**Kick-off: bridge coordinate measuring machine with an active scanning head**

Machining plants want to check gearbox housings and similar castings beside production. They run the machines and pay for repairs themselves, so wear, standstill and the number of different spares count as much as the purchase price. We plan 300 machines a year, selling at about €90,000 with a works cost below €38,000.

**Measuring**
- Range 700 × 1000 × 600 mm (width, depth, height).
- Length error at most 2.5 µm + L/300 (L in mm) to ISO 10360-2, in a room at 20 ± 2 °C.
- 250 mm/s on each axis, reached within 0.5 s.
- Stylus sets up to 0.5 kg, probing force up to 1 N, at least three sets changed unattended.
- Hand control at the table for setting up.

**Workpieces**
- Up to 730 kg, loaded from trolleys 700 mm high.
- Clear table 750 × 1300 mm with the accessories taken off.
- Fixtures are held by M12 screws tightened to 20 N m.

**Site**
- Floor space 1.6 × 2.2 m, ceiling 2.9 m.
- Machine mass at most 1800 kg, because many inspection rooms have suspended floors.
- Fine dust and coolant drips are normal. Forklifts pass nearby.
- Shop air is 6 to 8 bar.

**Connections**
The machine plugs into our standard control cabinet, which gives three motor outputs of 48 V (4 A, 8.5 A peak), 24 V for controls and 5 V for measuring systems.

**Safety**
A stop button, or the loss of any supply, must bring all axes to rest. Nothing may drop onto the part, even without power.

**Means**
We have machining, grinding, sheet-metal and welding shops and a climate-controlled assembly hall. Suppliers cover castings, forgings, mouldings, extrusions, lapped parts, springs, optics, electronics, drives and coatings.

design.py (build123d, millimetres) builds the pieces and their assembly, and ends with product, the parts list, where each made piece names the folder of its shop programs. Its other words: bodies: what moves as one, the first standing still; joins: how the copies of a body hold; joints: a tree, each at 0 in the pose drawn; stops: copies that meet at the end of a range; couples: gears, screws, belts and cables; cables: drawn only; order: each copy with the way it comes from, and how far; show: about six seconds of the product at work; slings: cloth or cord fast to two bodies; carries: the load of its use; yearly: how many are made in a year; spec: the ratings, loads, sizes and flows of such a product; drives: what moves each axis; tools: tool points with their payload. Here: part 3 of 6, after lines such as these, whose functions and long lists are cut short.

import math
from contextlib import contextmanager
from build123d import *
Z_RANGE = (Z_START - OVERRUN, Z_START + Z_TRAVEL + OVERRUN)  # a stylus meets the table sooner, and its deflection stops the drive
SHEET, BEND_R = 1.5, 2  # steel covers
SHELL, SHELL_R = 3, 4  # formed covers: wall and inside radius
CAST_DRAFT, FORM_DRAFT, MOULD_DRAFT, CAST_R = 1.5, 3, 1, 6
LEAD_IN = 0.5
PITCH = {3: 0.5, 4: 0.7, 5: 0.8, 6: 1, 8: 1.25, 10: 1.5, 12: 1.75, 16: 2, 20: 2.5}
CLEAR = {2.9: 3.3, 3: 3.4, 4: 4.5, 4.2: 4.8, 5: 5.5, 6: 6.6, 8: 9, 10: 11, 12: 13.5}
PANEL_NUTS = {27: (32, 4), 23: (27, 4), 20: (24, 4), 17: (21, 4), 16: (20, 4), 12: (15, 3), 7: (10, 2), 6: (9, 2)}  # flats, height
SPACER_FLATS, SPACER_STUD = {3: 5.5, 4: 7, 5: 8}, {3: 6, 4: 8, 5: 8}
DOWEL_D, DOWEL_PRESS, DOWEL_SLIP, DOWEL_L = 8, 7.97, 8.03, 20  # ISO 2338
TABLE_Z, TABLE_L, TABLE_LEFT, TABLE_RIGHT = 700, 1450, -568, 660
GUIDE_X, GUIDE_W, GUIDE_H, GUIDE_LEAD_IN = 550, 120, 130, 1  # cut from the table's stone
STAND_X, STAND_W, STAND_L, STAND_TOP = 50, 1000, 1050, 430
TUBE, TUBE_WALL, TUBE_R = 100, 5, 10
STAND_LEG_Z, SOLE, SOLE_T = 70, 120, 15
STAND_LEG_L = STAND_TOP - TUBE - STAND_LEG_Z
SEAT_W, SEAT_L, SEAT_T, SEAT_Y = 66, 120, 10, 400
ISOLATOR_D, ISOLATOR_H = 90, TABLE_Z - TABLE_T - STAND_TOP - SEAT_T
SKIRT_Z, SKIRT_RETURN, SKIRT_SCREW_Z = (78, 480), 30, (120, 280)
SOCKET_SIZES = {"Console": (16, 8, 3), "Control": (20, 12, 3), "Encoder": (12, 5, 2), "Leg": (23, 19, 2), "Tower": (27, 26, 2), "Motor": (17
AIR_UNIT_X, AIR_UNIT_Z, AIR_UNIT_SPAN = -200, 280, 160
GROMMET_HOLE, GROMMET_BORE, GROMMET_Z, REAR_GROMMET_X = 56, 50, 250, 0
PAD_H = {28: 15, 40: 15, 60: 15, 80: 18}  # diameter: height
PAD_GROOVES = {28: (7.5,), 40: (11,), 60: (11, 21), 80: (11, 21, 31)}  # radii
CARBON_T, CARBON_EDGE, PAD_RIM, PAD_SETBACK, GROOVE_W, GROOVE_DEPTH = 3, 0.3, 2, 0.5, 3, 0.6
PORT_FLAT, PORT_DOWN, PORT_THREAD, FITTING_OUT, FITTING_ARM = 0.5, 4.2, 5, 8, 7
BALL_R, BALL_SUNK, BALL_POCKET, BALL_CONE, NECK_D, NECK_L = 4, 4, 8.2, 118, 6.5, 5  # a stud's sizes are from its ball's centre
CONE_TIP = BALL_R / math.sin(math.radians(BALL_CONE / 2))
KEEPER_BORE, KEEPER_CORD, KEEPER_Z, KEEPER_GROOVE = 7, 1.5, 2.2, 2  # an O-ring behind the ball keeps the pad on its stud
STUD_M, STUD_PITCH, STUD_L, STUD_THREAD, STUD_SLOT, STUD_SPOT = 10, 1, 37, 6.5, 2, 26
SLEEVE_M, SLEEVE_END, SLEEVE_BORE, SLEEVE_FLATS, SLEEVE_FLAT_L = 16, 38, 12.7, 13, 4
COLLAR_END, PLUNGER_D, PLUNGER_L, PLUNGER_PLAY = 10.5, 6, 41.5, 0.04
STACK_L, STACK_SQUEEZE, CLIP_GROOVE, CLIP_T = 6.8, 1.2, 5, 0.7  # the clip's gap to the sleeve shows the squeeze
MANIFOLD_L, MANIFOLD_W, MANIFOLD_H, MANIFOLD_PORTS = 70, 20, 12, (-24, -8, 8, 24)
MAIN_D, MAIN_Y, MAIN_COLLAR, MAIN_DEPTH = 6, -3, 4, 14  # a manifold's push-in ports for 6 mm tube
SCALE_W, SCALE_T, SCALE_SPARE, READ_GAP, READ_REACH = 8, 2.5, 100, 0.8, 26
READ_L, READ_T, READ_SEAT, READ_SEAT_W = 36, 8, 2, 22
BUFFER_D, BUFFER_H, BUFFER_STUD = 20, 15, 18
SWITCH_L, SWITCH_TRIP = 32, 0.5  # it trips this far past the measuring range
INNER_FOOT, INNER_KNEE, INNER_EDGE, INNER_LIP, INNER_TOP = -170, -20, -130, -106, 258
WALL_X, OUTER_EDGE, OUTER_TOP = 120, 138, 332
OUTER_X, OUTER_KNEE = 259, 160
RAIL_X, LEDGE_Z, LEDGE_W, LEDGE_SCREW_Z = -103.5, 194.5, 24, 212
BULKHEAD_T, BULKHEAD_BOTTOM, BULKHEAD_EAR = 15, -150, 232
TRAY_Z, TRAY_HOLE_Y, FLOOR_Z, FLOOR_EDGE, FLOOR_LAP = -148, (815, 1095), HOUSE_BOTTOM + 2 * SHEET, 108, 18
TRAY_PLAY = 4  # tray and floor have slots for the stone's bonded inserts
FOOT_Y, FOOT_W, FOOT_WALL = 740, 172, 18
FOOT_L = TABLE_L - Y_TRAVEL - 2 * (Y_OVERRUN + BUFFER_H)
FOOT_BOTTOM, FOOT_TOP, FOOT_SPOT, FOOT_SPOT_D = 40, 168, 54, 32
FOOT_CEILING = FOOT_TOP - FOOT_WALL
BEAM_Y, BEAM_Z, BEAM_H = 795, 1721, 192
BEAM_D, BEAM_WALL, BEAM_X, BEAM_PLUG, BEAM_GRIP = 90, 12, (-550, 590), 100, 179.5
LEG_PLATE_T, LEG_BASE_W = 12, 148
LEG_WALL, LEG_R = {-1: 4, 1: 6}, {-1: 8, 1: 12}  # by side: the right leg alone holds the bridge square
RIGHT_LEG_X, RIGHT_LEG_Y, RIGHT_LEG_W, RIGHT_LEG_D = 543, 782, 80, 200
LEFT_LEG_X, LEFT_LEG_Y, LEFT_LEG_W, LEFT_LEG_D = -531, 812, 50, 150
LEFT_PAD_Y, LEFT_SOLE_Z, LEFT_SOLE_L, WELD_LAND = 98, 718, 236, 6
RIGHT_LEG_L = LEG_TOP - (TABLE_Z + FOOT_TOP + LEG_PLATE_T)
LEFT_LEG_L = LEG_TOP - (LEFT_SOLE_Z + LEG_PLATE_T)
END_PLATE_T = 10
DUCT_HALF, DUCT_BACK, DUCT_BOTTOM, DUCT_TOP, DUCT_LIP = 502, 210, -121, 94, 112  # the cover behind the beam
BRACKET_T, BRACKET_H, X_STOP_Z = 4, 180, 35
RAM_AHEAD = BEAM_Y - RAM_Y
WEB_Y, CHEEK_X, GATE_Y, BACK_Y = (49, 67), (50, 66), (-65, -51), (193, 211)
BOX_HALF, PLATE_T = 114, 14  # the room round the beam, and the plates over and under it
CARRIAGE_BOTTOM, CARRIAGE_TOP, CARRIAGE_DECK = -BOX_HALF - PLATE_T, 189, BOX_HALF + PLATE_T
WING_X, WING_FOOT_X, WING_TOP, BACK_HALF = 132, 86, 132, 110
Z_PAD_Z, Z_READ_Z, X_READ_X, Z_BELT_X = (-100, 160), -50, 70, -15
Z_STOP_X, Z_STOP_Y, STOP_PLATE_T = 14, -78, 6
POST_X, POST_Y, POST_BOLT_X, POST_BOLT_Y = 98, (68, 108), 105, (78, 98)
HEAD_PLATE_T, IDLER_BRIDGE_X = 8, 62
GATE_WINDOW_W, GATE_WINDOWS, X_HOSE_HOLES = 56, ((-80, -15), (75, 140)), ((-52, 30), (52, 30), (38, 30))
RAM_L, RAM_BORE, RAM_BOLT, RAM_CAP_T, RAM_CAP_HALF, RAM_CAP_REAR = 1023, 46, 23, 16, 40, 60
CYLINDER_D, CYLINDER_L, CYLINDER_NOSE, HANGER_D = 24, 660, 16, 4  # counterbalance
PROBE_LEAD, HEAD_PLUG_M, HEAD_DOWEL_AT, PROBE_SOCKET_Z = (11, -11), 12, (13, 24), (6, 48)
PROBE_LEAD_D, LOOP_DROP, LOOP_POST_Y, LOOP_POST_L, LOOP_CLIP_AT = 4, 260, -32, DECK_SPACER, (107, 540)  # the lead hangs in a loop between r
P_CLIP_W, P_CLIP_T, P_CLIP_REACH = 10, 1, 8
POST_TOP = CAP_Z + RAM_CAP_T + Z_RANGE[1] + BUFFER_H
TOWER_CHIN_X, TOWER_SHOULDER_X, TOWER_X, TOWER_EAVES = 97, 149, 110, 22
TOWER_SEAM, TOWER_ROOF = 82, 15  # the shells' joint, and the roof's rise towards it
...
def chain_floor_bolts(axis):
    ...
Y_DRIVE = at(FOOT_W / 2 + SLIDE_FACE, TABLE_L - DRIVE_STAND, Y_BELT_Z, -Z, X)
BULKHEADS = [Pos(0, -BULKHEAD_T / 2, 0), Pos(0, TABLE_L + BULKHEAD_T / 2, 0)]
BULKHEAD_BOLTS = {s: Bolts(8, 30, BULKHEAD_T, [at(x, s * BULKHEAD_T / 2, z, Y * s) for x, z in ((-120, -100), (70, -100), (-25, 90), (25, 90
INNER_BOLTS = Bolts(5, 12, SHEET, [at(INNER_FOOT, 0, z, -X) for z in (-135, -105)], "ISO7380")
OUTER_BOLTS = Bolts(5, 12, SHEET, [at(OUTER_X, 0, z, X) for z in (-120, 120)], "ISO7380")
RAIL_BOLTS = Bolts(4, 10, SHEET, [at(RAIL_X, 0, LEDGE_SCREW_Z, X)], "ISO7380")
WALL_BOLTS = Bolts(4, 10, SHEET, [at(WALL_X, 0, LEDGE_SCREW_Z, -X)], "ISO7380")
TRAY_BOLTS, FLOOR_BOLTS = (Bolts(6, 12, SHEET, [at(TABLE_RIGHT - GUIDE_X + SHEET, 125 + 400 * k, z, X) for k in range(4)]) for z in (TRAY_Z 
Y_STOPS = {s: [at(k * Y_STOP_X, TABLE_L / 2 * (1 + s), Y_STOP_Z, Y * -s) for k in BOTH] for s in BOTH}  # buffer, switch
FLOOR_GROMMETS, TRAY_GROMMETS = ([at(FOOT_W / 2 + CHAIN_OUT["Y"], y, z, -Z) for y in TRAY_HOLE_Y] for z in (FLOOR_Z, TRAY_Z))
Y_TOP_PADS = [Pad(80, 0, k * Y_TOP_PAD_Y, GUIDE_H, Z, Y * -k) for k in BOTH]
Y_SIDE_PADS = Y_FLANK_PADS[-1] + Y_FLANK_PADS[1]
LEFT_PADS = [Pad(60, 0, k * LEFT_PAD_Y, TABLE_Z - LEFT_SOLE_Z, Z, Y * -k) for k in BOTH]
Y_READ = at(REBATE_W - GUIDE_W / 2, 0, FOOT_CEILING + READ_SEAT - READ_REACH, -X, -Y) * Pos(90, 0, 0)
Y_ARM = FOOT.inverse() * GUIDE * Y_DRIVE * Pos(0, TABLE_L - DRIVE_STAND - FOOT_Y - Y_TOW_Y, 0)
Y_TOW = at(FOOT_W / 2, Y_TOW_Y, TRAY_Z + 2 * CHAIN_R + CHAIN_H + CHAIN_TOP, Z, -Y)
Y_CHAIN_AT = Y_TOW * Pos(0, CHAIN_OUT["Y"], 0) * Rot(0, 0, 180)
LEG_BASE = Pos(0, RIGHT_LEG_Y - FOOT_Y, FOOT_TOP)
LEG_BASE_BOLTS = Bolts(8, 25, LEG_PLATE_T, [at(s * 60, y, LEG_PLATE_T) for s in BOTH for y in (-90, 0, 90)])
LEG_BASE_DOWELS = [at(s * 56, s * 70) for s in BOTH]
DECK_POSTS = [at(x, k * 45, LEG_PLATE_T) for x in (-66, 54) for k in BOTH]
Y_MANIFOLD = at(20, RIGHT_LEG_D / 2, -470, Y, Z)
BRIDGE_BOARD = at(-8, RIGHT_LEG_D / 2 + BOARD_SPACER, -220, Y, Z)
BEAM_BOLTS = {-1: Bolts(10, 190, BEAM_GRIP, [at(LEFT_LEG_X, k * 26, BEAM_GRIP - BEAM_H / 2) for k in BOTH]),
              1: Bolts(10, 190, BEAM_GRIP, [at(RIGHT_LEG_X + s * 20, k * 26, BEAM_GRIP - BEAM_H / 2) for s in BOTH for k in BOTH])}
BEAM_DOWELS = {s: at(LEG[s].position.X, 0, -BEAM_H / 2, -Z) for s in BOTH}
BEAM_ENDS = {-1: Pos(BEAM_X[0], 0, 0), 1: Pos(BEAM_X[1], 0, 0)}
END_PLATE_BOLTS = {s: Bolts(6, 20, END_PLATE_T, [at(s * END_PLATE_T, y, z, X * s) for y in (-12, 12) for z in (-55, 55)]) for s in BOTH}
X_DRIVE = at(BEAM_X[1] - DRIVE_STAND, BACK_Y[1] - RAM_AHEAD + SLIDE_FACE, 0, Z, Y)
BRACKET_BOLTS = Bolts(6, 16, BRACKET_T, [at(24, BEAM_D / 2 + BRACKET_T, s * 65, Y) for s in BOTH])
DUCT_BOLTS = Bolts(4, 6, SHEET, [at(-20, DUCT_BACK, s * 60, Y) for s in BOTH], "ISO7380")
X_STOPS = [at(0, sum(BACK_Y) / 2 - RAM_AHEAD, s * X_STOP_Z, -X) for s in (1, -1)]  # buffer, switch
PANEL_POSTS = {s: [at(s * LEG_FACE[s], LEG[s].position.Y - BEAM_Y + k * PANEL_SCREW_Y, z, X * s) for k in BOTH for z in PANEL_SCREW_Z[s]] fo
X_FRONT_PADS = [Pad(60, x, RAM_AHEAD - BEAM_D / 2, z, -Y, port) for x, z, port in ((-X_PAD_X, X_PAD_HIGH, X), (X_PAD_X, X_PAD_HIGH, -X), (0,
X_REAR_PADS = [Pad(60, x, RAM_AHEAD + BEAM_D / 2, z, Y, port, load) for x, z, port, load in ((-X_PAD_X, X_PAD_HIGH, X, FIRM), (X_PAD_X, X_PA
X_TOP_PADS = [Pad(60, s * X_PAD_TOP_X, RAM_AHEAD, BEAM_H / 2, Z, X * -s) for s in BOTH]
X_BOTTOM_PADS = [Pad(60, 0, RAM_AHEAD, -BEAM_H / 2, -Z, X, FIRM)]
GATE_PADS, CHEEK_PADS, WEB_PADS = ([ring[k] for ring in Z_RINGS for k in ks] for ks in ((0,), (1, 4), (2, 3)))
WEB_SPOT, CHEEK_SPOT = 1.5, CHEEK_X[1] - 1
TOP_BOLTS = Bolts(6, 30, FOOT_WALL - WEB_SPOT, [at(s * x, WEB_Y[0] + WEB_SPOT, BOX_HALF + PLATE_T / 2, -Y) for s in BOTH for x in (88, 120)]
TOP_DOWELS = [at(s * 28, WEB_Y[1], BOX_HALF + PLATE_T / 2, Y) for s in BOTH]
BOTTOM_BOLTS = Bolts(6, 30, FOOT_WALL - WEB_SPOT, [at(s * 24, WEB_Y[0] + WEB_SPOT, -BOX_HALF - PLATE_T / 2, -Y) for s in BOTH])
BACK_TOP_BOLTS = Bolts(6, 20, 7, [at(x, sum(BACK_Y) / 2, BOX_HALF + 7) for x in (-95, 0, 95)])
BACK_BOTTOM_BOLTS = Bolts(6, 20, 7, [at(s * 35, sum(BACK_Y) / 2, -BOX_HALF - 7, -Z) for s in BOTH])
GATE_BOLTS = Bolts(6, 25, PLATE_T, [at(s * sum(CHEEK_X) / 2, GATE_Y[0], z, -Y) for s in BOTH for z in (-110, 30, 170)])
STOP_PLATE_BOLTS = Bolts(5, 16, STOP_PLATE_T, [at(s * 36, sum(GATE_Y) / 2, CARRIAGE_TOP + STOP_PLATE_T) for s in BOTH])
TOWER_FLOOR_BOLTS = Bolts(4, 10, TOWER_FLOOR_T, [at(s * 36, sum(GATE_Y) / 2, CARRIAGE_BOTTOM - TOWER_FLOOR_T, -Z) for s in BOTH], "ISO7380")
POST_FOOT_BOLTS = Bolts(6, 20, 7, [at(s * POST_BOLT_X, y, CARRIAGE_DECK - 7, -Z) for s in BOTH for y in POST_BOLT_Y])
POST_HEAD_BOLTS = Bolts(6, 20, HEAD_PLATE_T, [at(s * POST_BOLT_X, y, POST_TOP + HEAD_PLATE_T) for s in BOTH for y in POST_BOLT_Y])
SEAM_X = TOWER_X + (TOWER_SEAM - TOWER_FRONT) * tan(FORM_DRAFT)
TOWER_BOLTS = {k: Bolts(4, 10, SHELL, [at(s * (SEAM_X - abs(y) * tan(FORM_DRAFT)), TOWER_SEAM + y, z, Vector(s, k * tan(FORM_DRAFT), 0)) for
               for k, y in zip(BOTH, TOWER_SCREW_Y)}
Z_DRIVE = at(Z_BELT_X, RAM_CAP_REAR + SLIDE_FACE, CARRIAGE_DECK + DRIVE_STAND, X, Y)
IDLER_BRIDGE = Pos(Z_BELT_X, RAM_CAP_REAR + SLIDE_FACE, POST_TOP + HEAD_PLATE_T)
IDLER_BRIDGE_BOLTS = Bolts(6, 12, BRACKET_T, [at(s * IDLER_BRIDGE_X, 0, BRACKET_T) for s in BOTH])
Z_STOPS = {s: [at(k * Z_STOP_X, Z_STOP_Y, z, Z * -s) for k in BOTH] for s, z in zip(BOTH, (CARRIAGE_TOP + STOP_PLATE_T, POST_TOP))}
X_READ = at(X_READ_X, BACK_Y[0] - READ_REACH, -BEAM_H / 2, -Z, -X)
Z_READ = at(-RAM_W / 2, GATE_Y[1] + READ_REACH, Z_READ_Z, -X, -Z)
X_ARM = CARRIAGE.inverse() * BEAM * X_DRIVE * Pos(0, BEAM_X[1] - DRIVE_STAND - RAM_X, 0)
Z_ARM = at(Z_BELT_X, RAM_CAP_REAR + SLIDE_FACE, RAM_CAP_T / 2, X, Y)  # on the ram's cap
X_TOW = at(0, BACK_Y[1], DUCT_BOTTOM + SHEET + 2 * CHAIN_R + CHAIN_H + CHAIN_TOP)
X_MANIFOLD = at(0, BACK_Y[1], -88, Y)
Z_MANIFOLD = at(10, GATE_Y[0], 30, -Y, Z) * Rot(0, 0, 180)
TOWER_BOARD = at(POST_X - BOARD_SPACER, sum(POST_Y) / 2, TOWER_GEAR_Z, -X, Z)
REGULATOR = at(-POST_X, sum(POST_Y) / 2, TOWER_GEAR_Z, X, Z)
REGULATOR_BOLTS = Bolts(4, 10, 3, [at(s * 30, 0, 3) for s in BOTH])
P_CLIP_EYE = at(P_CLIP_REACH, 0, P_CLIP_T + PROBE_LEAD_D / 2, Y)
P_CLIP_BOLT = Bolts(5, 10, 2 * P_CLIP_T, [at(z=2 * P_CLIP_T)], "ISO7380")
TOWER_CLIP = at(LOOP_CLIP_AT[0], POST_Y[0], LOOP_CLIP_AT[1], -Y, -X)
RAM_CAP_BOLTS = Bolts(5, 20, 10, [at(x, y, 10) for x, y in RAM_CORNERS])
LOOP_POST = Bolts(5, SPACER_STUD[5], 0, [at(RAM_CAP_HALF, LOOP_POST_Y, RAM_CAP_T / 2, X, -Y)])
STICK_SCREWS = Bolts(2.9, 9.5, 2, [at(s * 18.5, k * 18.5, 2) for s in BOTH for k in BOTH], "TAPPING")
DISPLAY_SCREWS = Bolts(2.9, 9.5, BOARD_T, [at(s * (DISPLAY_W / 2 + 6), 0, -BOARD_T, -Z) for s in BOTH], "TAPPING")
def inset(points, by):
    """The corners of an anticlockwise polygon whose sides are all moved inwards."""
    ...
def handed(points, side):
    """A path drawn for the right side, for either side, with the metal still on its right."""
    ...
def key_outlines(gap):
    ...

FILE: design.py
def keypad_sheet(low, high):
    prism(oblong(span(KEYPAD_W), span(KEYPAD_D), 3), "z", (low, high))
    prism(oblong(span(DISPLAY_W + 1, DISPLAY_AT[0]), span(DISPLAY_D + 1, DISPLAY_AT[1]), 0.5), "z", (low, high), CUT)
    bore(STOP_M + 0.5, low, high, [at(*STOP_AT)])
    bore(KNOB_M + 0.5, low, high, [at(*KNOB_AT)])


def make_key_plate():
    with BuildPart() as p:
        keypad_sheet(FOIL_T, FOIL_T + KEY_PLATE_T)
        extrude(key_outlines(0.4), amount=5, mode=CUT)
    return p.part


def make_keypad():
    with BuildPart() as p:
        keypad_sheet(0, FOIL_T)
        extrude(key_outlines(0), amount=3)
    return p.part


def make_display():
    with BuildPart() as p:
        block(span(DISPLAY_W + 22), span(DISPLAY_D + 6), (-BOARD_T, 0))
        block(span(DISPLAY_W), span(DISPLAY_D), (0, DISPLAY_DOWN + 1))
        DISPLAY_SCREWS.clear()
    return p.part


def make_joystick_body():
    with BuildPart() as p:
        prism(oblong(span(STICK_BEZEL), span(STICK_BEZEL), 3), "z", (0, 6))
        rod(STICK_BODY, -26, 0)
        turned([(0, 6), (20, 6), (21, 12), (15, 16), (17, 20), (11, 25), (13, 29), (8, 34), (9, 38), (6, 42), (0, 42)])  # rubber gaiter
        with Locations((0, 0, STICK_PIVOT)):
            Sphere(5.05, mode=CUT)
        bore(8.4, STICK_PIVOT, 42)
        STICK_SCREWS.clear(sunk=5)
    return p.part


def make_joystick_handle():
    with BuildPart() as p:
        turned([(0, STICK_PIVOT), (2, STICK_PIVOT), (2, 44), (6, 44), (8.5, STICK_H - 8), (8, STICK_H - 3), (5, STICK_H), (0, STICK_H)])
        with Locations((0, 0, STICK_PIVOT)):
            Sphere(5)
    return p.part


def make_stick_lamp():
    with BuildPart() as p:
        turned([(0, -14), (LAMP_D / 2, -14), (LAMP_D / 2, 0), (5, 0), (5, 1.5), (3, 3), (0, 4)])
    return p.part


def make_stop_switch():
    with BuildPart() as p:
        turned([(0, -30), (STOP_M / 2, -30), (STOP_M / 2, 0), (13, 0), (13, 3), (10, 10), (0, 10)])
        bore(10.1, -5, 10)
    return p.part


def make_stop_button():
    with BuildPart() as p:
        turned([(0, 0), (5, 0), (5, 15), (12, 15), (12, 26), (9, 29), (0, 30)])
    return p.part


def make_speed_pot():
    with BuildPart() as p:
        rod(16.5, -POT_DEPTH, 0)
        rod(KNOB_M, 0, POT_BUSH)
        bore(POT_SHAFT + 0.06, 0, POT_BUSH)
    return p.part


def make_pot_shaft():
    with BuildPart() as p:
        rod(POT_SHAFT, 0, 20)
        block(span(POT_SHAFT), (1.5, POT_SHAFT), (10, 20), CUT)
    return p.part


def disc(d, z0, z1):
    with BuildPart() as p:
        rod(d, z0, z1)
    return p.part


def make_speed_knob():
    with BuildPart() as p:
        turned([(0, POT_BUSH + 0.5), (9, POT_BUSH + 0.5), (9, 13), (7, 15), (6, 30), (0, 31)])
        add(make_pot_shaft(), mode=CUT)
    return p.part


def make_cord_bush():
    with BuildPart() as p:
        turned([(3, -CONSOLE_WALL - 2), (GLAND_M / 2 + 1, -CONSOLE_WALL - 1), (GLAND_M / 2 + 1, -CONSOLE_WALL), (GLAND_M / 2, -CONSOLE_WALL), (GLAND_M / 2, 0), (8, 0), (7, 3), (3, 3)])
    return p.part


# ================================================================ Stand
def tube(w, h, wall, r, axis, ends):
    prism(oblong(span(w), span(h), r), axis, ends)
    prism(oblong(span(w - 2 * wall), span(h - 2 * wall), r - wall), axis, ends, CUT)


def make_stand_rail():
    with BuildPart() as p:
        tube(TUBE, TUBE, TUBE_WALL, TUBE_R, "y", span(STAND_L))
        bore(18, 0, TUBE / 2, [at(0, k * SEAT_Y) for k in (-1, 0, 1)])
    return p.part


def make_stand_crossbar():
    with BuildPart() as p:
        tube(TUBE, TUBE, TUBE_WALL, TUBE_R, "x", span(STAND_W - 2 * TUBE))
        bore(6, -TUBE / 2, 0)  # vent
    return p.part


def make_stand_leg():
    with BuildPart() as p:
        tube(TUBE, TUBE, TUBE_WALL, TUBE_R, "z", (0, STAND_LEG_L))
        for bolts in (END_SKIRT_BOLTS, SIDE_SKIRT_BOLTS):
            bolts.seen_from(Pos(CORNER_X, CORNER_Y, STAND_LEG_Z)).tap(TUBE_WALL)
    return p.part


def make_stand_sole():
    with BuildPart() as p:
        prism(oblong(span(SOLE), span(SOLE), 10), "z", (-SOLE_T, 0))
        bore(20, -SOLE_T, 0)
    return p.part


def make_stand_seat():
    with BuildPart() as p:
        prism(oblong(span(SEAT_W), span(SEAT_L), 6), "z", (0, SEAT_T))
        bore(16, 0, SEAT_T)
    return p.part


def make_levelling_foot():
    with BuildPart() as p:
        turned([(0, 0), (55, 0), (55, 10), (20, 22), (10, 22), (10, 95), (0, 95)])
        prism(hexagon(24), "z", (22, 32))
    return p.part


def make_isolator():
    r = ISOLATOR_D / 2
    with BuildPart() as p:
        turned([(0, -14), (8, -14), (8, 0), (r, 0), (r, 6), (r - 5, ISOLATOR_H / 2), (r, ISOLATOR_H - 6), (r, ISOLATOR_H), (0, ISOLATOR_H)])
    return p.part


def end_skirt():
    x, y = STAND_W / 2 + 2 * SHEET + 0.5, STAND_L / 2 + SHEET
    prism(folded([(-x, y - SKIRT_RETURN), (-x, y), (x, y), (x, y - SKIRT_RETURN)]), "z", SKIRT_Z)
    END_SKIRT_BOLTS.clear()


def make_front_skirt():
    with BuildPart() as p:
        end_skirt()
    return p.part

def make_rear_skirt():
    """It carries the air unit and the sockets outside, and the stop circuit inside."""
    with BuildPart() as p:
        end_skirt()
        for name, place in SOCKETS.items():
            bore(SOCKET_SIZES[name][0] + 0.4, -SHEET, 0, [place])
        bore(GROMMET_HOLE, 0, SHEET, [REAR_GROMMET])
        AIR_UNIT_BOLTS.moved(AIR_UNIT).clear()
        GEAR_BOLTS.moved(*CONTACTORS, SAFETY_RELAY, RESISTORS).clear()
        bore(CLEAR[3], -SHEET, 0, board_studs(INTERLOCK_BOARD, INTERLOCK).seats)
    return p.part


def side_skirt():
    prism(oblong(span(STAND_L - 8), SKIRT_Z, 3), "x", (STAND_W / 2, STAND_W / 2 + SHEET))
    SIDE_SKIRT_BOLTS.clear()


def make_left_skirt():
    with BuildPart() as p:
        side_skirt()
    return p.part


def make_right_skirt():
    with BuildPart() as p:
        side_skirt()
        bore(GROMMET_HOLE, 0, SHEET, SIDE_GROMMETS)
    return p.part


def make_grommet():
    inner, neck = GROMMET_BORE / 2, GROMMET_HOLE / 2
    with BuildPart() as p:
        turned([(inner, -2), (neck + 1, -2), (neck + 1, 0), (neck, 0), (neck, SHEET), (neck + 4, SHEET), (neck + 3, SHEET + 3), (inner, SHEET + 3)])
    return p.part


def panel_socket(name):
    r = SOCKET_SIZES[name][0] / 2
    with BuildPart() as p:
        turned([(0, -16), (r, -16), (r, 0), (r + 4, 0), (r + 4, 3), (r, 3), (r, 16), (r - 1.5, 16), (r - 1.5, 6), (0, 6)])
        block(span(2), (r - 3, r - 1), (6, 16))  # key
    return p.part


def socket_nut(name):
    m = SOCKET_SIZES[name][0]
    return nut(m, *PANEL_NUTS[m])


def make_safety_relay():
    with BuildPart() as p:
        block(span(45), span(98), (0, 85))
        block(span(45), span(60), (85, 115))
        GEAR_BOLTS.tap()
    return p.part


def make_braking_resistor():
    with BuildPart() as p:
        block(span(40), span(90), (0, 20))
        for x in (-12, 0, 12):
            block(span(6, x), span(90), (16, 20), CUT)
        GEAR_BOLTS.tap()
    return p.part


def make_contactor():
    with BuildPart() as p:
        block(span(45), span(58), (0, 45))
        block(span(45), span(30), (45, 60))
        GEAR_BOLTS.tap()
    return p.part


def make_air_unit():
    """Shut-off valve, two filters, regulator with gauge, solenoid valve and pressure switch."""
    with BuildPart() as p:
        block(span(AIR_UNIT_SPAN + 60), span(40), (0, 50))
        rod(36, -100, -20, [at(x, 0, 28, Y) for x in (44, 0)])
        rod(8, -115, -100, [at(x, 0, 28, Y) for x in (44, 0)])
        rod(30, -65, -20, [at(-44, 0, 28, Y)])
        rod(42, 50, 72, [at(-44)])
        rod(28, 20, 48, [at(88, 0, 28, Y)])
        block((-105, -70), (20, 62), (10, 42))
        block((-30, -10), (20, 55), (14, 38))
        AIR_UNIT_BOLTS.tap()
    return p.part


# ================================================================ Air bearings
def pad_body(d):
    """The port feeds grooves behind the carbon, which is bonded to the lands between them; the stud's ball sits in the pocket's cone."""
    r, h, seat, grooves = d / 2, PAD_H[d], d / 2 - PAD_RIM, PAD_GROOVES[d]
    pocket, tip = BALL_POCKET / 2, h - BALL_SUNK - CONE_TIP
    with BuildPart() as p:
        turned([(0, CARBON_T), (seat, CARBON_T), (seat, PAD_SETBACK), (r, PAD_SETBACK), (r, h - LEAD_IN), (r - LEAD_IN, h), (pocket, h), (pocket, tip + pocket / tan(BALL_CONE / 2)), (0, tip)])
        bore(KEEPER_BORE + 2 * KEEPER_CORD, *span(KEEPER_GROOVE, h - BALL_SUNK + KEEPER_Z))
        for ring_r in grooves:
            revolve(Plane.XZ * oblong(span(GROOVE_W, ring_r), (0, CARBON_T + GROOVE_DEPTH)), Axis.Z, mode=CUT)
        block(span(2 * grooves[-1]), span(GROOVE_W), (0, CARBON_T + GROOVE_DEPTH), CUT)
        block((r - PORT_FLAT, d), span(d), (0, h), CUT)  # for the fitting's seal
        port = [at(0, 0, h - PORT_DOWN, X)]
        bore(5, r - PORT_FLAT - PORT_THREAD, r, port)
        bore(5 - PITCH[5], grooves[-1] - 1.2, r, port)
        bore(2, CARBON_T, h - PORT_DOWN, [at(grooves[-1])])
    return p.part


def make_pad_28():
    return pad_body(28)


def make_pad_40():
    return pad_body(40)


def make_pad_60():
    return pad_body(60)


def make_pad_80():
    return pad_body(80)


def carbon_face(d):
    with BuildPart() as p:
        rod(d - 2 * PAD_RIM - 0.2, 0, CARBON_T)
        chamfer(p.edges().filter_by(GeomType.CIRCLE), CARBON_EDGE)
    return p.part


def pad_fitting(arms):
    with BuildPart() as p:
        rod(5, -4, 0)
        rod(7, 0, FITTING_OUT + 3)
        rod(5, -FITTING_ARM * (arms - 1), FITTING_ARM, [at(0, 0, FITTING_OUT, X)])
    return p.part


def ball_ended(points):
    """Revolves a ball, its neck, and the half section that follows them."""
    neck = (NECK_D / 2, math.sqrt(BALL_R ** 2 - (NECK_D / 2) ** 2))
    with BuildPart() as p:
        with BuildSketch(Plane.XZ):
            with BuildLine():
                ThreePointArc((0, -BALL_R), (BALL_R, 0), neck)
                Polyline(neck, (NECK_D / 2, NECK_L), *points, (0, -BALL_R))
            make_face()
        revolve(axis=Axis.Z)
    return p.part


def make_ball_stud():
    with BuildPart() as p:
        add(ball_ended([(STUD_M / 2, STUD_THREAD), (STUD_M / 2, STUD_L), (0, STUD_L)]))
        block(span(STUD_SLOT), span(STUD_M), (STUD_L - STUD_SLOT, STUD_L), CUT)
    return p.part


CLIP_Z = (SLEEVE_END + STACK_SQUEEZE, SLEEVE_END + STACK_SQUEEZE + CLIP_T + 0.05)


def make_preload_plunger():
    """A ball stud that slides in its sleeve; disc springs press on its collar."""
    collar, stem = (SLEEVE_BORE - PLUNGER_PLAY) / 2, (PLUNGER_D - PLUNGER_PLAY) / 2
    with BuildPart() as p:
        add(ball_ended([(collar, STUD_THREAD), (collar, COLLAR_END - 0.3), (collar - 0.3, COLLAR_END), (stem, COLLAR_END), (stem, PLUNGER_L - LEAD_IN), (stem - LEAD_IN, PLUNGER_L), (0, PLUNGER_L)]))
        revolve(Plane.XZ * oblong((CLIP_GROOVE / 2, PLUNGER_D), CLIP_Z), Axis.Z, mode=CUT)
    return p.part


def make_preload_sleeve():
    with BuildPart() as p:
        rod(SLEEVE_M, STUD_THREAD, SLEEVE_END)
        chamfer(p.edges().filter_by(GeomType.CIRCLE), LEAD_IN)
        bore(SLEEVE_BORE, 0, COLLAR_END + STACK_L)
        bore(PLUNGER_D, 0, SLEEVE_END)  # H7
        for s in BOTH:
            block((s * SLEEVE_FLATS / 2, s * SLEEVE_M), span(SLEEVE_M), (SLEEVE_END - SLEEVE_FLAT_L, SLEEVE_END), CUT)
    return p.part


def spring_stack():
    return ring(6.2, 12.5, STACK_L)


def make_plunger_clip():
    with BuildPart() as p:
        add(ring(CLIP_GROOVE, 11, CLIP_T))
        block((0, 6), span(4.2), (0, CLIP_T), CUT)
    return p.part


def make_manifold():
    with BuildPart() as p:
        block(span(MANIFOLD_L), span(MANIFOLD_W), (0, MANIFOLD_H))
        rod(7, 0, 4, [at(x, -MANIFOLD_W / 2, MANIFOLD_H / 2, -Y) for x in MANIFOLD_PORTS])
        rod(10, -MAIN_COLLAR, 0, MAIN_PORTS.values())
        bore(MAIN_D, -MAIN_DEPTH, 0, MAIN_PORTS.values())
        MANIFOLD_BOLTS.clear()
    return p.part


def make_blanking_plug():
    with BuildPart() as p:
        rod(MAIN_D, -MAIN_DEPTH, 4)
        chamfer(p.edges().filter_by(GeomType.CIRCLE).sort_by(Axis.Z)[0], LEAD_IN)
        rod(8, 4, 14)
    return p.part


# ================================================================ Scales and stops
def glass_scale(travel):
    with BuildPart() as p:
        block(span(travel + SCALE_SPARE), span(SCALE_W), (0, SCALE_T))
    return p.part


def make_read_head():
    with BuildPart() as p:
        block(span(READ_L), (-SCALE_W / 2, READ_REACH), (SCALE_T + READ_GAP, SCALE_T + READ_GAP + READ_T))
        read_bolts(FOOT_WALL - READ_SEAT).tap()
    return p.part


def make_buffer():
    with BuildPart() as p:
        rod(BUFFER_D, 0, BUFFER_H)
        rod(6, -BUFFER_STUD, 0)
    return p.part


def make_limit_switch():
    with BuildPart() as p:
        rod(8, -SWITCH_L, 0)
    return p.part


def stop_holes(stops):
    for d, place in zip((6, 8), stops):
        bore(d, -BULKHEAD_T, 0, [place])


# ================================================================ Y axis
def make_bulkhead():
    """Bolted to an end of the stone; it carries the housing, the stops, and the drive or the idler."""
    left, right, ledge = INNER_FOOT + SHEET, OUTER_X - SHEET, LEDGE_Z - SHEET
    shape = [(left, BULKHEAD_BOTTOM), (right, BULKHEAD_BOTTOM), (right, OUTER_KNEE - 4), (right - 55, BULKHEAD_EAR), (WALL_X + SHEET, BULKHEAD_EAR), (WALL_X + SHEET, ledge),
             (RAIL_X - SHEET, ledge), (RAIL_X - SHEET, BULKHEAD_EAR), (INNER_EDGE, BULKHEAD_EAR), (left, INNER_KNEE - 10)]
    with BuildPart() as p:
        prism(outline(shape, 3), "y", span(BULKHEAD_T))
        prism(oblong((125, 225), (-110, 50), 15), "y", span(BULKHEAD_T), CUT)
        BULKHEAD_BOLTS[1].clear()
        drive_bolts(BULKHEAD_T).moved(Y_DRIVE).seen_from(BULKHEADS[1]).clear()
        tension_bolts(BULKHEAD_T).moved(Y_DRIVE * Pos(0, Y_SPAN, 0)).seen_from(BULKHEADS[0]).clear()
        stop_holes([BULKHEADS[0].inverse() * s for s in Y_STOPS[-1]])
        for bolts in (INNER_BOLTS, OUTER_BOLTS, RAIL_BOLTS, WALL_BOLTS):
            bolts.tap()
    return p.part


def make_chain_tray():
    inner, outer = TABLE_RIGHT - GUIDE_X + SHEET, OUTER_X - 2 * SHEET - 1
    with BuildPart() as p:
        prism(folded([(inner, TRAY_Z + 55), (inner, TRAY_Z), (outer, TRAY_Z), (outer, TRAY_Z + 30)]), "y", (2, TABLE_L - 2))
        bore(GROMMET_HOLE, 0, SHEET, TRAY_GROMMETS)
        TRAY_BOLTS.slot(TRAY_PLAY)
        chain_floor_bolts("Y").moved(FOOT * Y_CHAIN_AT).seen_from(GUIDE).clear()
    return p.part


def foot_casting(stock=0):
    """A channel astride the guide, drawn upwards; stock lies on its top and its outer flanks."""
    lean = tan(CAST_DRAFT)
    inner, outer = FOOT_W / 2 - FOOT_WALL, FOOT_W / 2 + stock
    flare = (FOOT_TOP - FOOT_BOTTOM) * lean if stock else 0
    with BuildPart() as p:
        with BuildSketch(Plane.XZ) as section:
            add(outline(mirrored([(inner, FOOT_CEILING), (inner + (FOOT_CEILING - FOOT_BOTTOM) * lean, FOOT_BOTTOM), (outer, FOOT_BOTTOM), (outer + flare, FOOT_TOP + stock)])))
            fillet([v for v in section.vertices() if abs(v.X) < outer - 1], CAST_R)
        extrude(amount=FOOT_L / 2 + 1, both=True)
        for s in BOTH:
            split(bisect_by=Plane((0, s * FOOT_L / 2, FOOT_TOP), z_dir=(0, -s, lean)))
    return p.part


def read_seat():
    """The milled seat of the read head in the foot's ceiling."""
    with BuildSketch() as s:
        with Locations((Y_READ.position.X - 5, Y_READ.position.Y)):
            SlotCenterToCenter(READ_L, READ_SEAT_W, rotation=90)
    return s.sketch


def make_foot():
    with BuildPart() as p:
        add(foot_casting())
        stud_holes(Y_TOP_PADS + Y_SIDE_PADS)
        bore(FOOT_SPOT_D, 0, FOOT_WALL, [nut_seat(pad, FOOT_SPOT) for pad in Y_SIDE_PADS])  # room for a ring spanner
        prism(read_seat(), "z", (FOOT_CEILING - CAST_R, FOOT_CEILING + READ_SEAT), CUT)
        read_bolts(FOOT_WALL - READ_SEAT).moved(Y_READ).clear()
        for bolts in (LEG_BASE_BOLTS.moved(LEG_BASE), ARM_BOLTS.moved(Y_ARM), TOW_BOLTS.moved(Y_TOW)):
            bolts.tap(FOOT_WALL + 1)
        bore(DOWEL_PRESS, -FOOT_WALL, 0, [LEG_BASE * d for d in LEG_BASE_DOWELS])
    return p.part


def leg_tube(side, w, depth, length):
    tube(w, depth, LEG_WALL[side], LEG_R[side], "z", (-length, 0))
    Bolts(4, SPACER_STUD[4], 0, PANEL_POSTS[side]).moved(BEAM).seen_from(LEG[side]).tap(LEG_WALL[side])


def make_right_leg():
    with BuildPart() as p:
        leg_tube(1, RIGHT_LEG_W, RIGHT_LEG_D, RIGHT_LEG_L)
        MANIFOLD_BOLTS.moved(Y_MANIFOLD).tap(LEG_WALL[1])
        board_studs(JUNCTION_BOARD, BRIDGE_BOARD).tap(LEG_WALL[1])
    return p.part


def make_left_leg():
    with BuildPart() as p:
        leg_tube(-1, LEFT_LEG_W, LEFT_LEG_D, LEFT_LEG_L)
    return p.part


def make_right_leg_base():
    with BuildPart() as p:
        prism(oblong(span(LEG_BASE_W), span(RIGHT_LEG_D + 2 * WELD_LAND), 6), "z", (0, LEG_PLATE_T))
        LEG_BASE_BOLTS.clear()
        bore(5, -LEG_PLATE_T, 0, DECK_POSTS)
        bore(DOWEL_SLIP, 0, LEG_PLATE_T, LEG_BASE_DOWELS)
    return p.part


def leg_head(side, w, depth):
    with BuildPart() as p:
        prism(oblong(span(w + 2 * WELD_LAND), span(depth + 2 * WELD_LAND), 6), "z", (0, LEG_PLATE_T))
        BEAM_BOLTS[side].moved(BEAM).seen_from(LEG[side]).tap(LEG_PLATE_T)
        bore(DOWEL_PRESS, 0, LEG_PLATE_T, [LEG[side].inverse() * BEAM * BEAM_DOWELS[side]])
    return p.part


def make_right_leg_head():
    return leg_head(1, RIGHT_LEG_W, RIGHT_LEG_D)


def make_left_leg_head():
    return leg_head(-1, LEFT_LEG_W, LEFT_LEG_D)


def make_left_leg_sole():
    with BuildPart() as p:
        prism(oblong(span(LEFT_LEG_W + 2 * WELD_LAND), span(LEFT_SOLE_L), 6), "z", (0, LEG_PLATE_T))
        stud_holes(LEFT_PADS)
    return p.part


# ================================================================ X axis and carriage
def beam_end_plate(side, rear, bolts):
    with BuildPart() as p:
        half = BEAM_H / 2 - 6
        prism(outline([(-BEAM_D / 2, -half), (BEAM_D / 2, -half), (rear, -60), (rear, 30), (BEAM_D / 2, half), (-BEAM_D / 2, half)], 6), "x", (0, side * END_PLATE_T))
        END_PLATE_BOLTS[side].clear()
        bolts.seen_from(BEAM_ENDS[side]).clear()
    return p.part


def make_drive_plate():
    return beam_end_plate(1, 190, drive_bolts(END_PLATE_T).moved(X_DRIVE))


def make_idler_plate():
    return beam_end_plate(-1, 150, tension_bolts(END_PLATE_T).moved(X_DRIVE * Pos(0, X_SPAN, 0)))


def make_stop_bracket():
    """Behind the beam: it holds a buffer, a limit switch and the beam's cover."""
    back, foot = DUCT_BACK - SHEET, BEAM_D / 2 + BRACKET_T
    with BuildPart() as p:
        prism(folded([(-36, back), (BRACKET_T, back), (BRACKET_T, foot), (38, foot)], BRACKET_T, 5), "z", span(BRACKET_H))
        prism(oblong(span(56, X_DRIVE.position.Y), span(44), 6), "x", (0, BRACKET_T), CUT)
        block((0, BRACKET_T), span(6, X_DRIVE.position.Y), (0, BRACKET_H), CUT)  # the belt goes in here
        BRACKET_BOLTS.clear()
        DUCT_BOLTS.tap(BRACKET_T)
        stop_holes(X_STOPS)
    return p.part


def carriage_casting(stock=0):
    """A web in front of the beam with two cheeks round the ram, drawn along y; stock lies on its back and on the cheeks' tips."""
    lean, back, tip = tan(CAST_DRAFT), WEB_Y[1] + stock, GATE_Y[1] - stock
    flare, thin = (WEB_Y[0] - GATE_Y[1]) * lean, stock * lean
    neck = CHEEK_X[1] + 12
    face = mirrored([(WING_FOOT_X, CARRIAGE_BOTTOM), (WING_X, WING_TOP - 32), (WING_X, WING_TOP), (neck + 14, WING_TOP), (neck, WING_TOP + 14), (neck, CARRIAGE_TOP)])
    with BuildPart() as p:
        with BuildSketch() as section:
            add(outline(mirrored([(CHEEK_X[0] - flare, WEB_Y[0]), (CHEEK_X[0] + thin, tip), (CHEEK_X[1] - thin, tip), (CHEEK_X[1] + flare, WEB_Y[0]), (150, WEB_Y[0]), (150, back)])))
            fillet([v for v in section.vertices() if abs(v.Y - WEB_Y[0]) < 0.1 and abs(v.X) < neck], CAST_R)
        extrude(amount=200, both=True)
        loft([Plane.XZ.offset(-y) * outline(inset(face, (WEB_Y[1] - y) * lean)) for y in (back + 1, tip - 1)], ruled=True, mode=Mode.INTERSECT)
    return p.part


def make_carriage():
    with BuildPart() as p:
        add(carriage_casting())
        stud_holes(X_FRONT_PADS + CHEEK_PADS + WEB_PADS)
        bore(STUD_SPOT, 0, 10, [nut_seat(pad, WEB_Y[0] + WEB_SPOT) for pad in X_FRONT_PADS] + [nut_seat(pad, CHEEK_SPOT) for pad in CHEEK_PADS])
        TOP_BOLTS.clear(sunk=10)
        BOTTOM_BOLTS.clear(sunk=10)
        GATE_BOLTS.tap()
        bore(DOWEL_PRESS, -FOOT_WALL, 0, TOP_DOWELS)
    return p.part


def make_carriage_top():
    with BuildPart() as p:
        prism(outline(mirrored([(WING_X, WEB_Y[1]), (WING_X, RAM_AHEAD + 30), (BACK_HALF, BACK_Y[1])])), "z", (BOX_HALF, CARRIAGE_DECK))
        stud_holes(X_TOP_PADS)
        TOP_BOLTS.tap()
        bore(DOWEL_SLIP, 0, DOWEL_L / 2 + 3, TOP_DOWELS)
        for bolts in (BACK_TOP_BOLTS, POST_FOOT_BOLTS, drive_bolts(PLATE_T - 6).moved(Z_DRIVE)):
            bolts.clear(sunk=10)
    return p.part


def make_carriage_back():
    with BuildPart() as p:
        prism(outline(mirrored([(WING_FOOT_X + 6, -BOX_HALF), (BACK_HALF, -50), (BACK_HALF, BOX_HALF)])), "y", BACK_Y)
        stud_holes(X_REAR_PADS)
        bore(12, *BACK_Y, [at(x, 0, z, Y) for x, z in X_HOSE_HOLES])
        read_bolts(BACK_Y[1] - BACK_Y[0]).moved(X_READ).clear()
        BACK_TOP_BOLTS.tap()
        BACK_BOTTOM_BOLTS.tap()
        for bolts in (ARM_BOLTS.moved(X_ARM), TOW_BOLTS.moved(X_TOW), MANIFOLD_BOLTS.moved(X_MANIFOLD)):
            bolts.tap(BACK_Y[1] - BACK_Y[0])
    return p.part


def make_carriage_bottom():
    with BuildPart() as p:
        block(span(2 * CHEEK_X[0]), (WEB_Y[1], BACK_Y[1]), (CARRIAGE_BOTTOM, -BOX_HALF))
        stud_holes(X_BOTTOM_PADS)
        BOTTOM_BOLTS.tap()
        BACK_BOTTOM_BOLTS.clear(sunk=10)
    return p.part


def make_ram_gate():
    """Closes the cheeks in front of the ram, and carries its read head, which is set from the front."""
    with BuildPart() as p:
        block(span(2 * CHEEK_X[1]), GATE_Y, (CARRIAGE_BOTTOM, CARRIAGE_TOP))
        for zs in GATE_WINDOWS:
            prism(oblong(span(GATE_WINDOW_W), zs, 10), "y", GATE_Y, CUT)
        read_bolts(PLATE_T).moved(Z_READ).clear()
        stud_holes(GATE_PADS)
        GATE_BOLTS.clear()
        STOP_PLATE_BOLTS.tap()
        TOWER_FLOOR_BOLTS.tap()
        MANIFOLD_BOLTS.moved(Z_MANIFOLD).tap(PLATE_T)
    return p.part


# ================================================================ Z axis
def make_stop_plate():
    with BuildPart() as p:
        prism(oblong(span(92), (Z_STOP_Y - 12, GATE_Y[1] + 3), 4), "z", (CARRIAGE_TOP, CARRIAGE_TOP + STOP_PLATE_T))
        STOP_PLATE_BOLTS.clear()
        stop_holes(Z_STOPS[-1])
    return p.part


def tower_post(side):
    """An extruded bar whose outer face follows the draft of both shells."""
    ridge = [(SEAM_X - SHELL - abs(y - TOWER_SEAM) * tan(FORM_DRAFT), y) for y in (POST_Y[0], TOWER_SEAM, POST_Y[1])]
    prism(outline(handed([(POST_X, POST_Y[0]), *ridge, (POST_X, POST_Y[1])], side)), "z", (CARRIAGE_DECK, POST_TOP))
    POST_FOOT_BOLTS.tap()
    POST_HEAD_BOLTS.tap()
    for bolts in TOWER_BOLTS.values():
        bolts.tap(20)


def make_right_tower_post():
    with BuildPart() as p:
        tower_post(1)
        board_studs(JUNCTION_BOARD, TOWER_BOARD).tap()
        P_CLIP_BOLT.moved(TOWER_CLIP).tap()
    return p.part


def make_left_tower_post():
    with BuildPart() as p:
        tower_post(-1)
        REGULATOR_BOLTS.moved(REGULATOR).tap()
    return p.part


def make_tower_head():
    """The ram hangs from it; the belt and its yoke pass through the notch."""
    rear, notch = POST_Y[1] + 20, span(YOKE_W + 16, Z_BELT_X)
    half = [(30, Z_STOP_Y - 12), (55, 20), (TOWER_X + 2, POST_Y[0] - 6), (TOWER_X + 1, rear)]
    whole = mirrored(half)
    with BuildPart() as p:
        prism(outline([*whole[:4], (notch[1], rear), (notch[1], RAM_CAP_REAR), (notch[0], RAM_CAP_REAR), (notch[0], rear), *whole[4:]], 5), "z", (POST_TOP, POST_TOP + HEAD_PLATE_T))
        bore(CLEAR[6], POST_TOP, POST_TOP + HEAD_PLATE_T)
        POST_HEAD_BOLTS.clear()
        IDLER_BRIDGE_BOLTS.moved(IDLER_BRIDGE).tap(HEAD_PLATE_T)
        stop_holes(Z_STOPS[1])
    return p.part


def make_idler_bridge():
    top = CARRIAGE_DECK + Z_SPAN + 2 * DRIVE_STAND + BRACKET_T - IDLER_BRIDGE.position.Z
    toe, leg = IDLER_BRIDGE_X + 14, IDLER_BRIDGE_X - 22
    with BuildPart() as p:
        prism(folded([(-toe, BRACKET_T), (-leg, BRACKET_T), (-leg, top), (leg, top), (leg, BRACKET_T), (toe, BRACKET_T)], BRACKET_T, 5), "y", span(30))
        IDLER_BRIDGE_BOLTS.clear()
        tension_bolts(BRACKET_T).moved(Z_DRIVE * Pos(0, Z_SPAN, 0)).seen_from(IDLER_BRIDGE).clear()
    return p.part

def lead_slot():
    """The probe's lead leaves the ram's cap sideways."""
    with BuildSketch() as s:
        SlotCenterPoint((PROBE_LEAD[0] + 16, PROBE_LEAD[1]), PROBE_LEAD, 7)
    return s.sketch


def make_ram_cap():
    with BuildPart() as p:
        prism(outline(mirrored([(26, Z_STOP_Y - 10), (RAM_CAP_HALF, -RAM_CAP_HALF), (RAM_CAP_HALF, RAM_CAP_REAR)])), "z", (0, RAM_CAP_T))
        bore(CYLINDER_NOSE + 0.2, 0, RAM_CAP_T)
        prism(lead_slot(), "z", (0, RAM_CAP_T), CUT)
        RAM_CAP_BOLTS.clear(sunk=10)
        ARM_BOLTS.moved(Z_ARM).tap()
        LOOP_POST.tap()
    return p.part


def make_cable_clip():
    with BuildPart() as p:
        block((-P_CLIP_W / 2, P_CLIP_REACH), span(P_CLIP_W), (0, 2 * P_CLIP_T))
        rod(PROBE_LEAD_D + 2 * P_CLIP_T, *span(P_CLIP_W), [P_CLIP_EYE])
        bore(PROBE_LEAD_D, *span(P_CLIP_W), [P_CLIP_EYE])
        P_CLIP_BOLT.clear()
    return p.part


def make_balance_cylinder():
    with BuildPart() as p:
        rod(CYLINDER_D, -CYLINDER_L, 0)
        rod(CYLINDER_NOSE, 0, RAM_CAP_T + 10)
        bore(20, 10 - CYLINDER_L, -10)
        bore(HANGER_D + 0.1, -10, RAM_CAP_T + 10)
    return p.part


def make_balance_rod():
    """A thin tube that brings the air to the room above its piston; it hangs from the tower's head."""
    piston = Z_RANGE[0] - Z_RANGE[1] - BUFFER_H - RAM_CAP_T - 15
    with BuildPart() as p:
        rod(HANGER_D, piston, 0)
        rod(19.9, piston - 15, piston)
        rod(10, -2, 0)
        rod(6, 0, 32)
    return p.part


def make_regulator():
    with BuildPart() as p:
        block(span(72), span(30), (0, 3))
        block(span(36), span(36), (3, 30))
        rod(24, 30, 48)
        REGULATOR_BOLTS.clear()
    return p.part


# ================================================================ Belt drive
def motor_slot(width, place=Location()):
    with BuildSketch() as s:
        with Locations((MOTOR_X + place.position.X, place.position.Y)):
            SlotCenterToCenter(MOTOR_SLIDE, width)
    return s.sketch


def make_drive_housing():
    low, high = HOUSING_Z
    with BuildPart() as p:
        block((-24, MOTOR_X + 30), (-DRIVE_STAND, 28), (low, MOTOR_FACE))
        block((-24, HOUSING_STEP), (-DRIVE_STAND, 28), HOUSING_Z)
        bore(BEARING_D, low + BEARING_LIP, high)  # H7
        lead_in(BEARING_D, [at(z=high)])
        bore(BEARING_D - 4, low, high)
        prism(motor_slot(MOTOR_PILOT + 0.1), "z", (low, MOTOR_FACE), CUT)
        for seat in MOTOR_BOLTS.seats:
            prism(motor_slot(CLEAR[MOTOR_BOLTS.m], seat), "z", (low, MOTOR_FACE), CUT)
        RETAINER_BOLTS.tap()
        drive_bolts(PLATE_T - 6).tap()
    return p.part


def shaft_flat(d, z):
    block(span(d), (d / 2 - FLAT, d), span(FLAT_L, z), CUT)


def keyway(z):
    with BuildSketch() as s:
        with Locations((0, z)):
            SlotOverall(SHAFT_KEY_L, SHAFT_KEY, rotation=90)
    return s.sketch


def keyed_bore():
    bore(SHAFT_D, -80, 30)
    block(span(SHAFT_KEY), (-KEYWAY_ROOF, 0), (-80, 30), CUT)


def make_drive_shaft():
    with BuildPart() as p:
        rod(PULLEY_SEAT, REDUCER_Z - 5, BELT_W / 2 + 2)
        chamfer(p.edges().filter_by(GeomType.CIRCLE), LEAD_IN)
        turned([(0, HOUSING_Z[0]), (PULLEY_SEAT / 2, HOUSING_Z[0]), (BEARING_SEAT / 2, HOUSING_Z[0] + BEARING_LIP), (BEARING_SEAT / 2, HOUSING_Z[1]), (0, HOUSING_Z[1])])
        rod(SHAFT_D + 3, HOUSING_Z[1], HOUSING_Z[1] + 2)
        for z in (PULLEY_SET_Z, WHEEL_SET_Z):
            shaft_flat(SHAFT_D, z)
        for z in SHAFT_KEY_Z:
            prism(keyway(z), "y", (-SHAFT_D, -KEYWAY_FLOOR), CUT)
    return p.part


def make_bearing_spacer():
    return ring(BEARING_D - 5, BEARING_D - 0.2, BEARING_GAP)


def make_shaft_spacer():
    return ring(SHAFT_D + 0.2, SHAFT_D + 3, BEARING_GAP)


def make_bearing_retainer():
    with BuildPart() as p:
        prism(oblong(span(36), span(52), 8), "z", (HOUSING_Z[1], HOUSING_Z[1] + RETAINER_T))
        bore(BEARING_D - 4, HOUSING_Z[1], 0)
        RETAINER_BOLTS.clear()
    return p.part


def toothed(d, teeth, groove, ends, flange=0):
    """The rim of a timing pulley."""
    with BuildSketch() as rim:
        Circle(d / 2)
        with PolarLocations(d / 2 - groove / 5, teeth):
            Circle(groove / 2, mode=CUT)
    prism(rim.sketch, "z", ends)
    if flange:
        rod(flange, ends[0] - 1, ends[0])
        rod(flange, ends[1], ends[1] + 1)


def make_belt_pulley():
    with BuildPart() as p:
        toothed(PULLEY_D, PULLEY_TEETH, 3, span(BELT_W + 2), FLANGE_D)
        rod(20, HOUSING_Z[1] + 2, 0)
        keyed_bore()
        bore(4, 0, 10, [at(z=PULLEY_SET_Z, up=Y)])
    return p.part


def make_reducer_wheel():
    with BuildPart() as p:
        toothed(WHEEL_D, WHEEL_TEETH, 1.8, span(REDUCER_W + 1, REDUCER_Z))
        rod(20, REDUCER_Z, HOUSING_Z[0] - 1)
        rod(14, REDUCER_Z, HOUSING_Z[0] + BEARING_LIP)
        keyed_bore()
        bore(14, -80, 0, [Rot(0, 0, 60 * k) * at(22) for k in range(6)])
        bore(4, 0, 10, [at(z=WHEEL_SET_Z, up=Y)])
    return p.part


def make_motor_pinion():
    with BuildPart() as p:
        toothed(PINION_D, PINION_TEETH, 1.8, span(REDUCER_W + 1, REDUCER_Z), 18)
        rod(16, REDUCER_Z + 6, HOUSING_Z[0] - 1)
        bore(MOTOR_SHAFT, -80, 0)
        bore(4, 0, 10, [at(z=PINION_SET_Z, up=Y)])
    return p.part


def make_idler_pulley():
    with BuildPart() as p:
        toothed(PULLEY_D, PULLEY_TEETH, 3, span(BELT_W + 2), FLANGE_D)
        bore(12.06, -20, 20)
        bore(16.06, -7.03, 7.03)
    return p.part


def make_idler_sleeve():
    with BuildPart() as p:
        rod(12, *span(FORK_GAP))
        rod(16, -7, 7)
        bore(8, -20, 20)
    return p.part


def belt(d1, d2, centres, width, thickness):
    slant = math.asin((d1 - d2) / 2 / centres)
    with BuildPart() as p:
        with BuildSketch():
            for grow, mode in ((thickness, Mode.ADD), (0, CUT)):
                wheels = [(0, d1 / 2 + grow, -1), (centres, d2 / 2 + grow, 1)]
                touch = [[(x + r * math.sin(slant), s * r * math.cos(slant)) for s in BOTH] for x, r, _ in wheels]
                with BuildLine():
                    for (x, r, end), (a, b) in zip(wheels, touch):
                        ThreePointArc(a, (x + end * r, 0), b)
                    for a, b in zip(*touch):
                        Line(a, b)
                make_face(mode=mode)
        extrude(amount=width / 2, both=True)
    return p.part


def make_motor():
    with BuildPart() as p:
        rod(MOTOR_D, 0, MOTOR_L)
        turned([(MOTOR_D / 2 - 1, 12), (MOTOR_D, 12), (MOTOR_D, MOTOR_L - 32), (MOTOR_D / 2 - 1, MOTOR_L - 32)], CUT)
        rod(MOTOR_PILOT - 0.04, -3, 0)
        block((-MOTOR_D / 2 - 8, 0), span(22), span(16, MOTOR_L - 16))  # plugs of the winding and the encoder
        bore(BRAKE_SHAFT + 0.06, -3, MOTOR_L)
        bore(36, 19.95, 90.05)
        MOTOR_BOLTS.tap()
        BRAKE_BOLTS.moved(Pos(0, 0, MOTOR_L)).tap()
    return p.part


def make_rotor():
    with BuildPart() as p:
        rod(MOTOR_SHAFT, REDUCER_Z - MOTOR_FACE - 6, 0)
        rod(BRAKE_SHAFT, -3, MOTOR_L + 10)
        rod(35, 20, 90)
        shaft_flat(MOTOR_SHAFT, PINION_SET_Z - MOTOR_FACE)
        block(span(10), (3, 5), (MOTOR_L, MOTOR_L + 10), CUT)
    return p.part


def make_brake():
    with BuildPart() as p:
        rod(MOTOR_D, 0, BRAKE_L)
        bore(41, 1.95, 7.05)
        bore(14.1, 0, BRAKE_L)
        BRAKE_BOLTS.clear()
    return p.part


def make_brake_disc():
    with BuildPart() as p:
        rod(40, 2, 7)
        rod(14, 1, 10)
        with BuildSketch():
            Circle(BRAKE_SHAFT / 2)
            with Locations((0, 4)):
                Rectangle(10, 2, mode=CUT)
        extrude(amount=10, mode=CUT)
    return p.part


def make_idler_fork():
    with BuildPart() as p:
        block(span(FORK_W), FORK_Y[::2], span(FORK_GAP + 2 * FORK_CHEEK))
        block(span(FORK_W), FORK_Y[:2], span(FORK_GAP + FORK_PLAY), CUT)
        bore(8.2, 0, 30)
        IDLER_PIN.tap(FORK_CHEEK)
        tension_bolts(BRACKET_T).tap(FORK_Y[2] - FORK_Y[1])
    return p.part


def make_belt_yoke():
    with BuildPart() as p:
        block((-BELT_BACK - YOKE_T, -BELT_BACK), span(YOKE_L), span(YOKE_W))
        block((-BELT_BACK - YOKE_T, -BELT_BACK - YOKE_WEB), span(YOKE_L - 2 * YOKE_EAR), span(YOKE_W), CUT)
        bore(6.1, -YOKE_L / 2, 0, YOKE_BOLT.seats)
        YOKE_BOLT.tap(YOKE_EAR)
        CLAMP_BOLTS.tap()
    return p.part


def make_belt_clamp():
    """Its grooves take the belt's teeth."""
    with BuildPart() as p:
        block((-PULLEY_D / 2, CLAMP_T - PULLEY_D / 2), span(YOKE_L), span(YOKE_W))
        for k in CLAMP_TEETH:
            block((-PULLEY_D / 2, TOOTH_H - PULLEY_D / 2), span(TOOTH_W, k * BELT_PITCH), span(YOKE_W), CUT)
        CLAMP_BOLTS.clear()
    return p.part


def make_drive_arm():
    foot, tip, half = ARM_FOOT - SLIDE_FACE, -BELT_BACK - 8, ARM_BOLT + 6
    with BuildPart() as p:
        block((-SLIDE_FACE, foot), span(ARM_T), (-half, half))
        block((foot, tip), span(ARM_T), span(ARM_W))
        bore(7, -YOKE_L, 0, YOKE_BOLT.seats)  # wide, so that the belt can't push the slide sideways
        ARM_BOLTS.clear()
    return p.part


def ring(inner, outer, height):
    with BuildPart() as p:
        rod(outer, 0, height)
        bore(inner, 0, height)
    return p.part


def bearing_ring(inner, outer):
    with BuildPart() as p:
        add(ring(inner, outer, BEARING_W))
        chamfer(p.edges().filter_by(GeomType.CIRCLE), 0.3)
    return p.part


def tow_bracket(axis):
    with BuildPart() as p:
        prism(folded([(TOW_T, 40), (TOW_T, TOW_T), (CHAIN_OUT[axis] + CHAIN_W[axis] / 2 + CHAIN_LUG + 2, TOW_T)], TOW_T, 4), "x", span(CHAIN_END))
        TOW_BOLTS.clear()
        chain_top_bolts(axis).moved(Pos(0, CHAIN_OUT[axis], 0)).clear()
    return p.part


def make_x_tow_bracket():
    return tow_bracket("X")


def make_y_tow_bracket():
    return tow_bracket("Y")


def chain_end(axis):
    """The clevis on a chain's last link."""
    with BuildPart() as p:
        block(span(CHAIN_END), span(CHAIN_W[axis] + 2 * CHAIN_LUG), (-CHAIN_H - CHAIN_TOP, 0))
        block(span(CHAIN_END), span(CHAIN_W[axis] + 0.1), (-CHAIN_H - CHAIN_TOP, 0.05 - CHAIN_TOP), CUT)
        chain_top_bolts(axis).tap()
    return p.part


def cable_chain(axis):
    runs, width = CHAIN_RUNS[axis], CHAIN_W[axis]
    bend, middle, r = CHAIN_END / 2 - runs[0], -CHAIN_R - CHAIN_H / 2 - CHAIN_TOP, CHAIN_R
    links = [Location((bend + k * CHAIN_LINK, middle + s * r)) for s, run in zip((1, -1), runs) for k in range(int(run / CHAIN_LINK))]
    links += [Location((bend, middle), turn) * Location((0, r)) for turn in range(20, 180, 20)]
    with BuildPart() as p:
        with BuildSketch(Plane.XZ):
            with Locations((bend, middle)):
                Circle(r + CHAIN_H / 2)
                Circle(r - CHAIN_H / 2, mode=CUT)
                Rectangle(4 * r, 4 * r, align=(Align.MIN, Align.CENTER), mode=CUT)
            for s, run in zip((1, -1), runs):
                add(oblong((bend, bend + run), span(CHAIN_H, middle + s * r)))
        extrude(amount=width / 2, both=True)
        block(span(CHAIN_END, runs[1] - runs[0]), span(width + 2 * CHAIN_LUG), span(CHAIN_H, middle - r))
        block(span(2000), span(width - 2 * CHAIN_BAND), span(400), CUT)
        with BuildSketch(Plane.XZ):
            with Locations(*[link * Location((0, s * (CHAIN_H / 2 - 2))) for link in links for s in BOTH]):
                Rectangle(10, 2)
        extrude(amount=width / 2 - 1, both=True)
        with BuildSketch(Plane.XZ.offset(-CHAIN_DIVIDER[axis])):
            with Locations(*links[::2]):
                Rectangle(6, CHAIN_H - 4)
        extrude(amount=1, both=True)
        chain_floor_bolts(axis).tap()
    return p.part


# ================================================================ Boards
def bare_board(size):
    with BuildPart() as p:
        block(span(size[0]), span(size[1]), (0, BOARD_T))
        bore(BOARD_HOLE, 0, BOARD_T, board_holes(size))
    return p.part


def make_interlock_board():
    return bare_board(INTERLOCK_BOARD)


def make_junction_board():
    return bare_board(JUNCTION_BOARD)
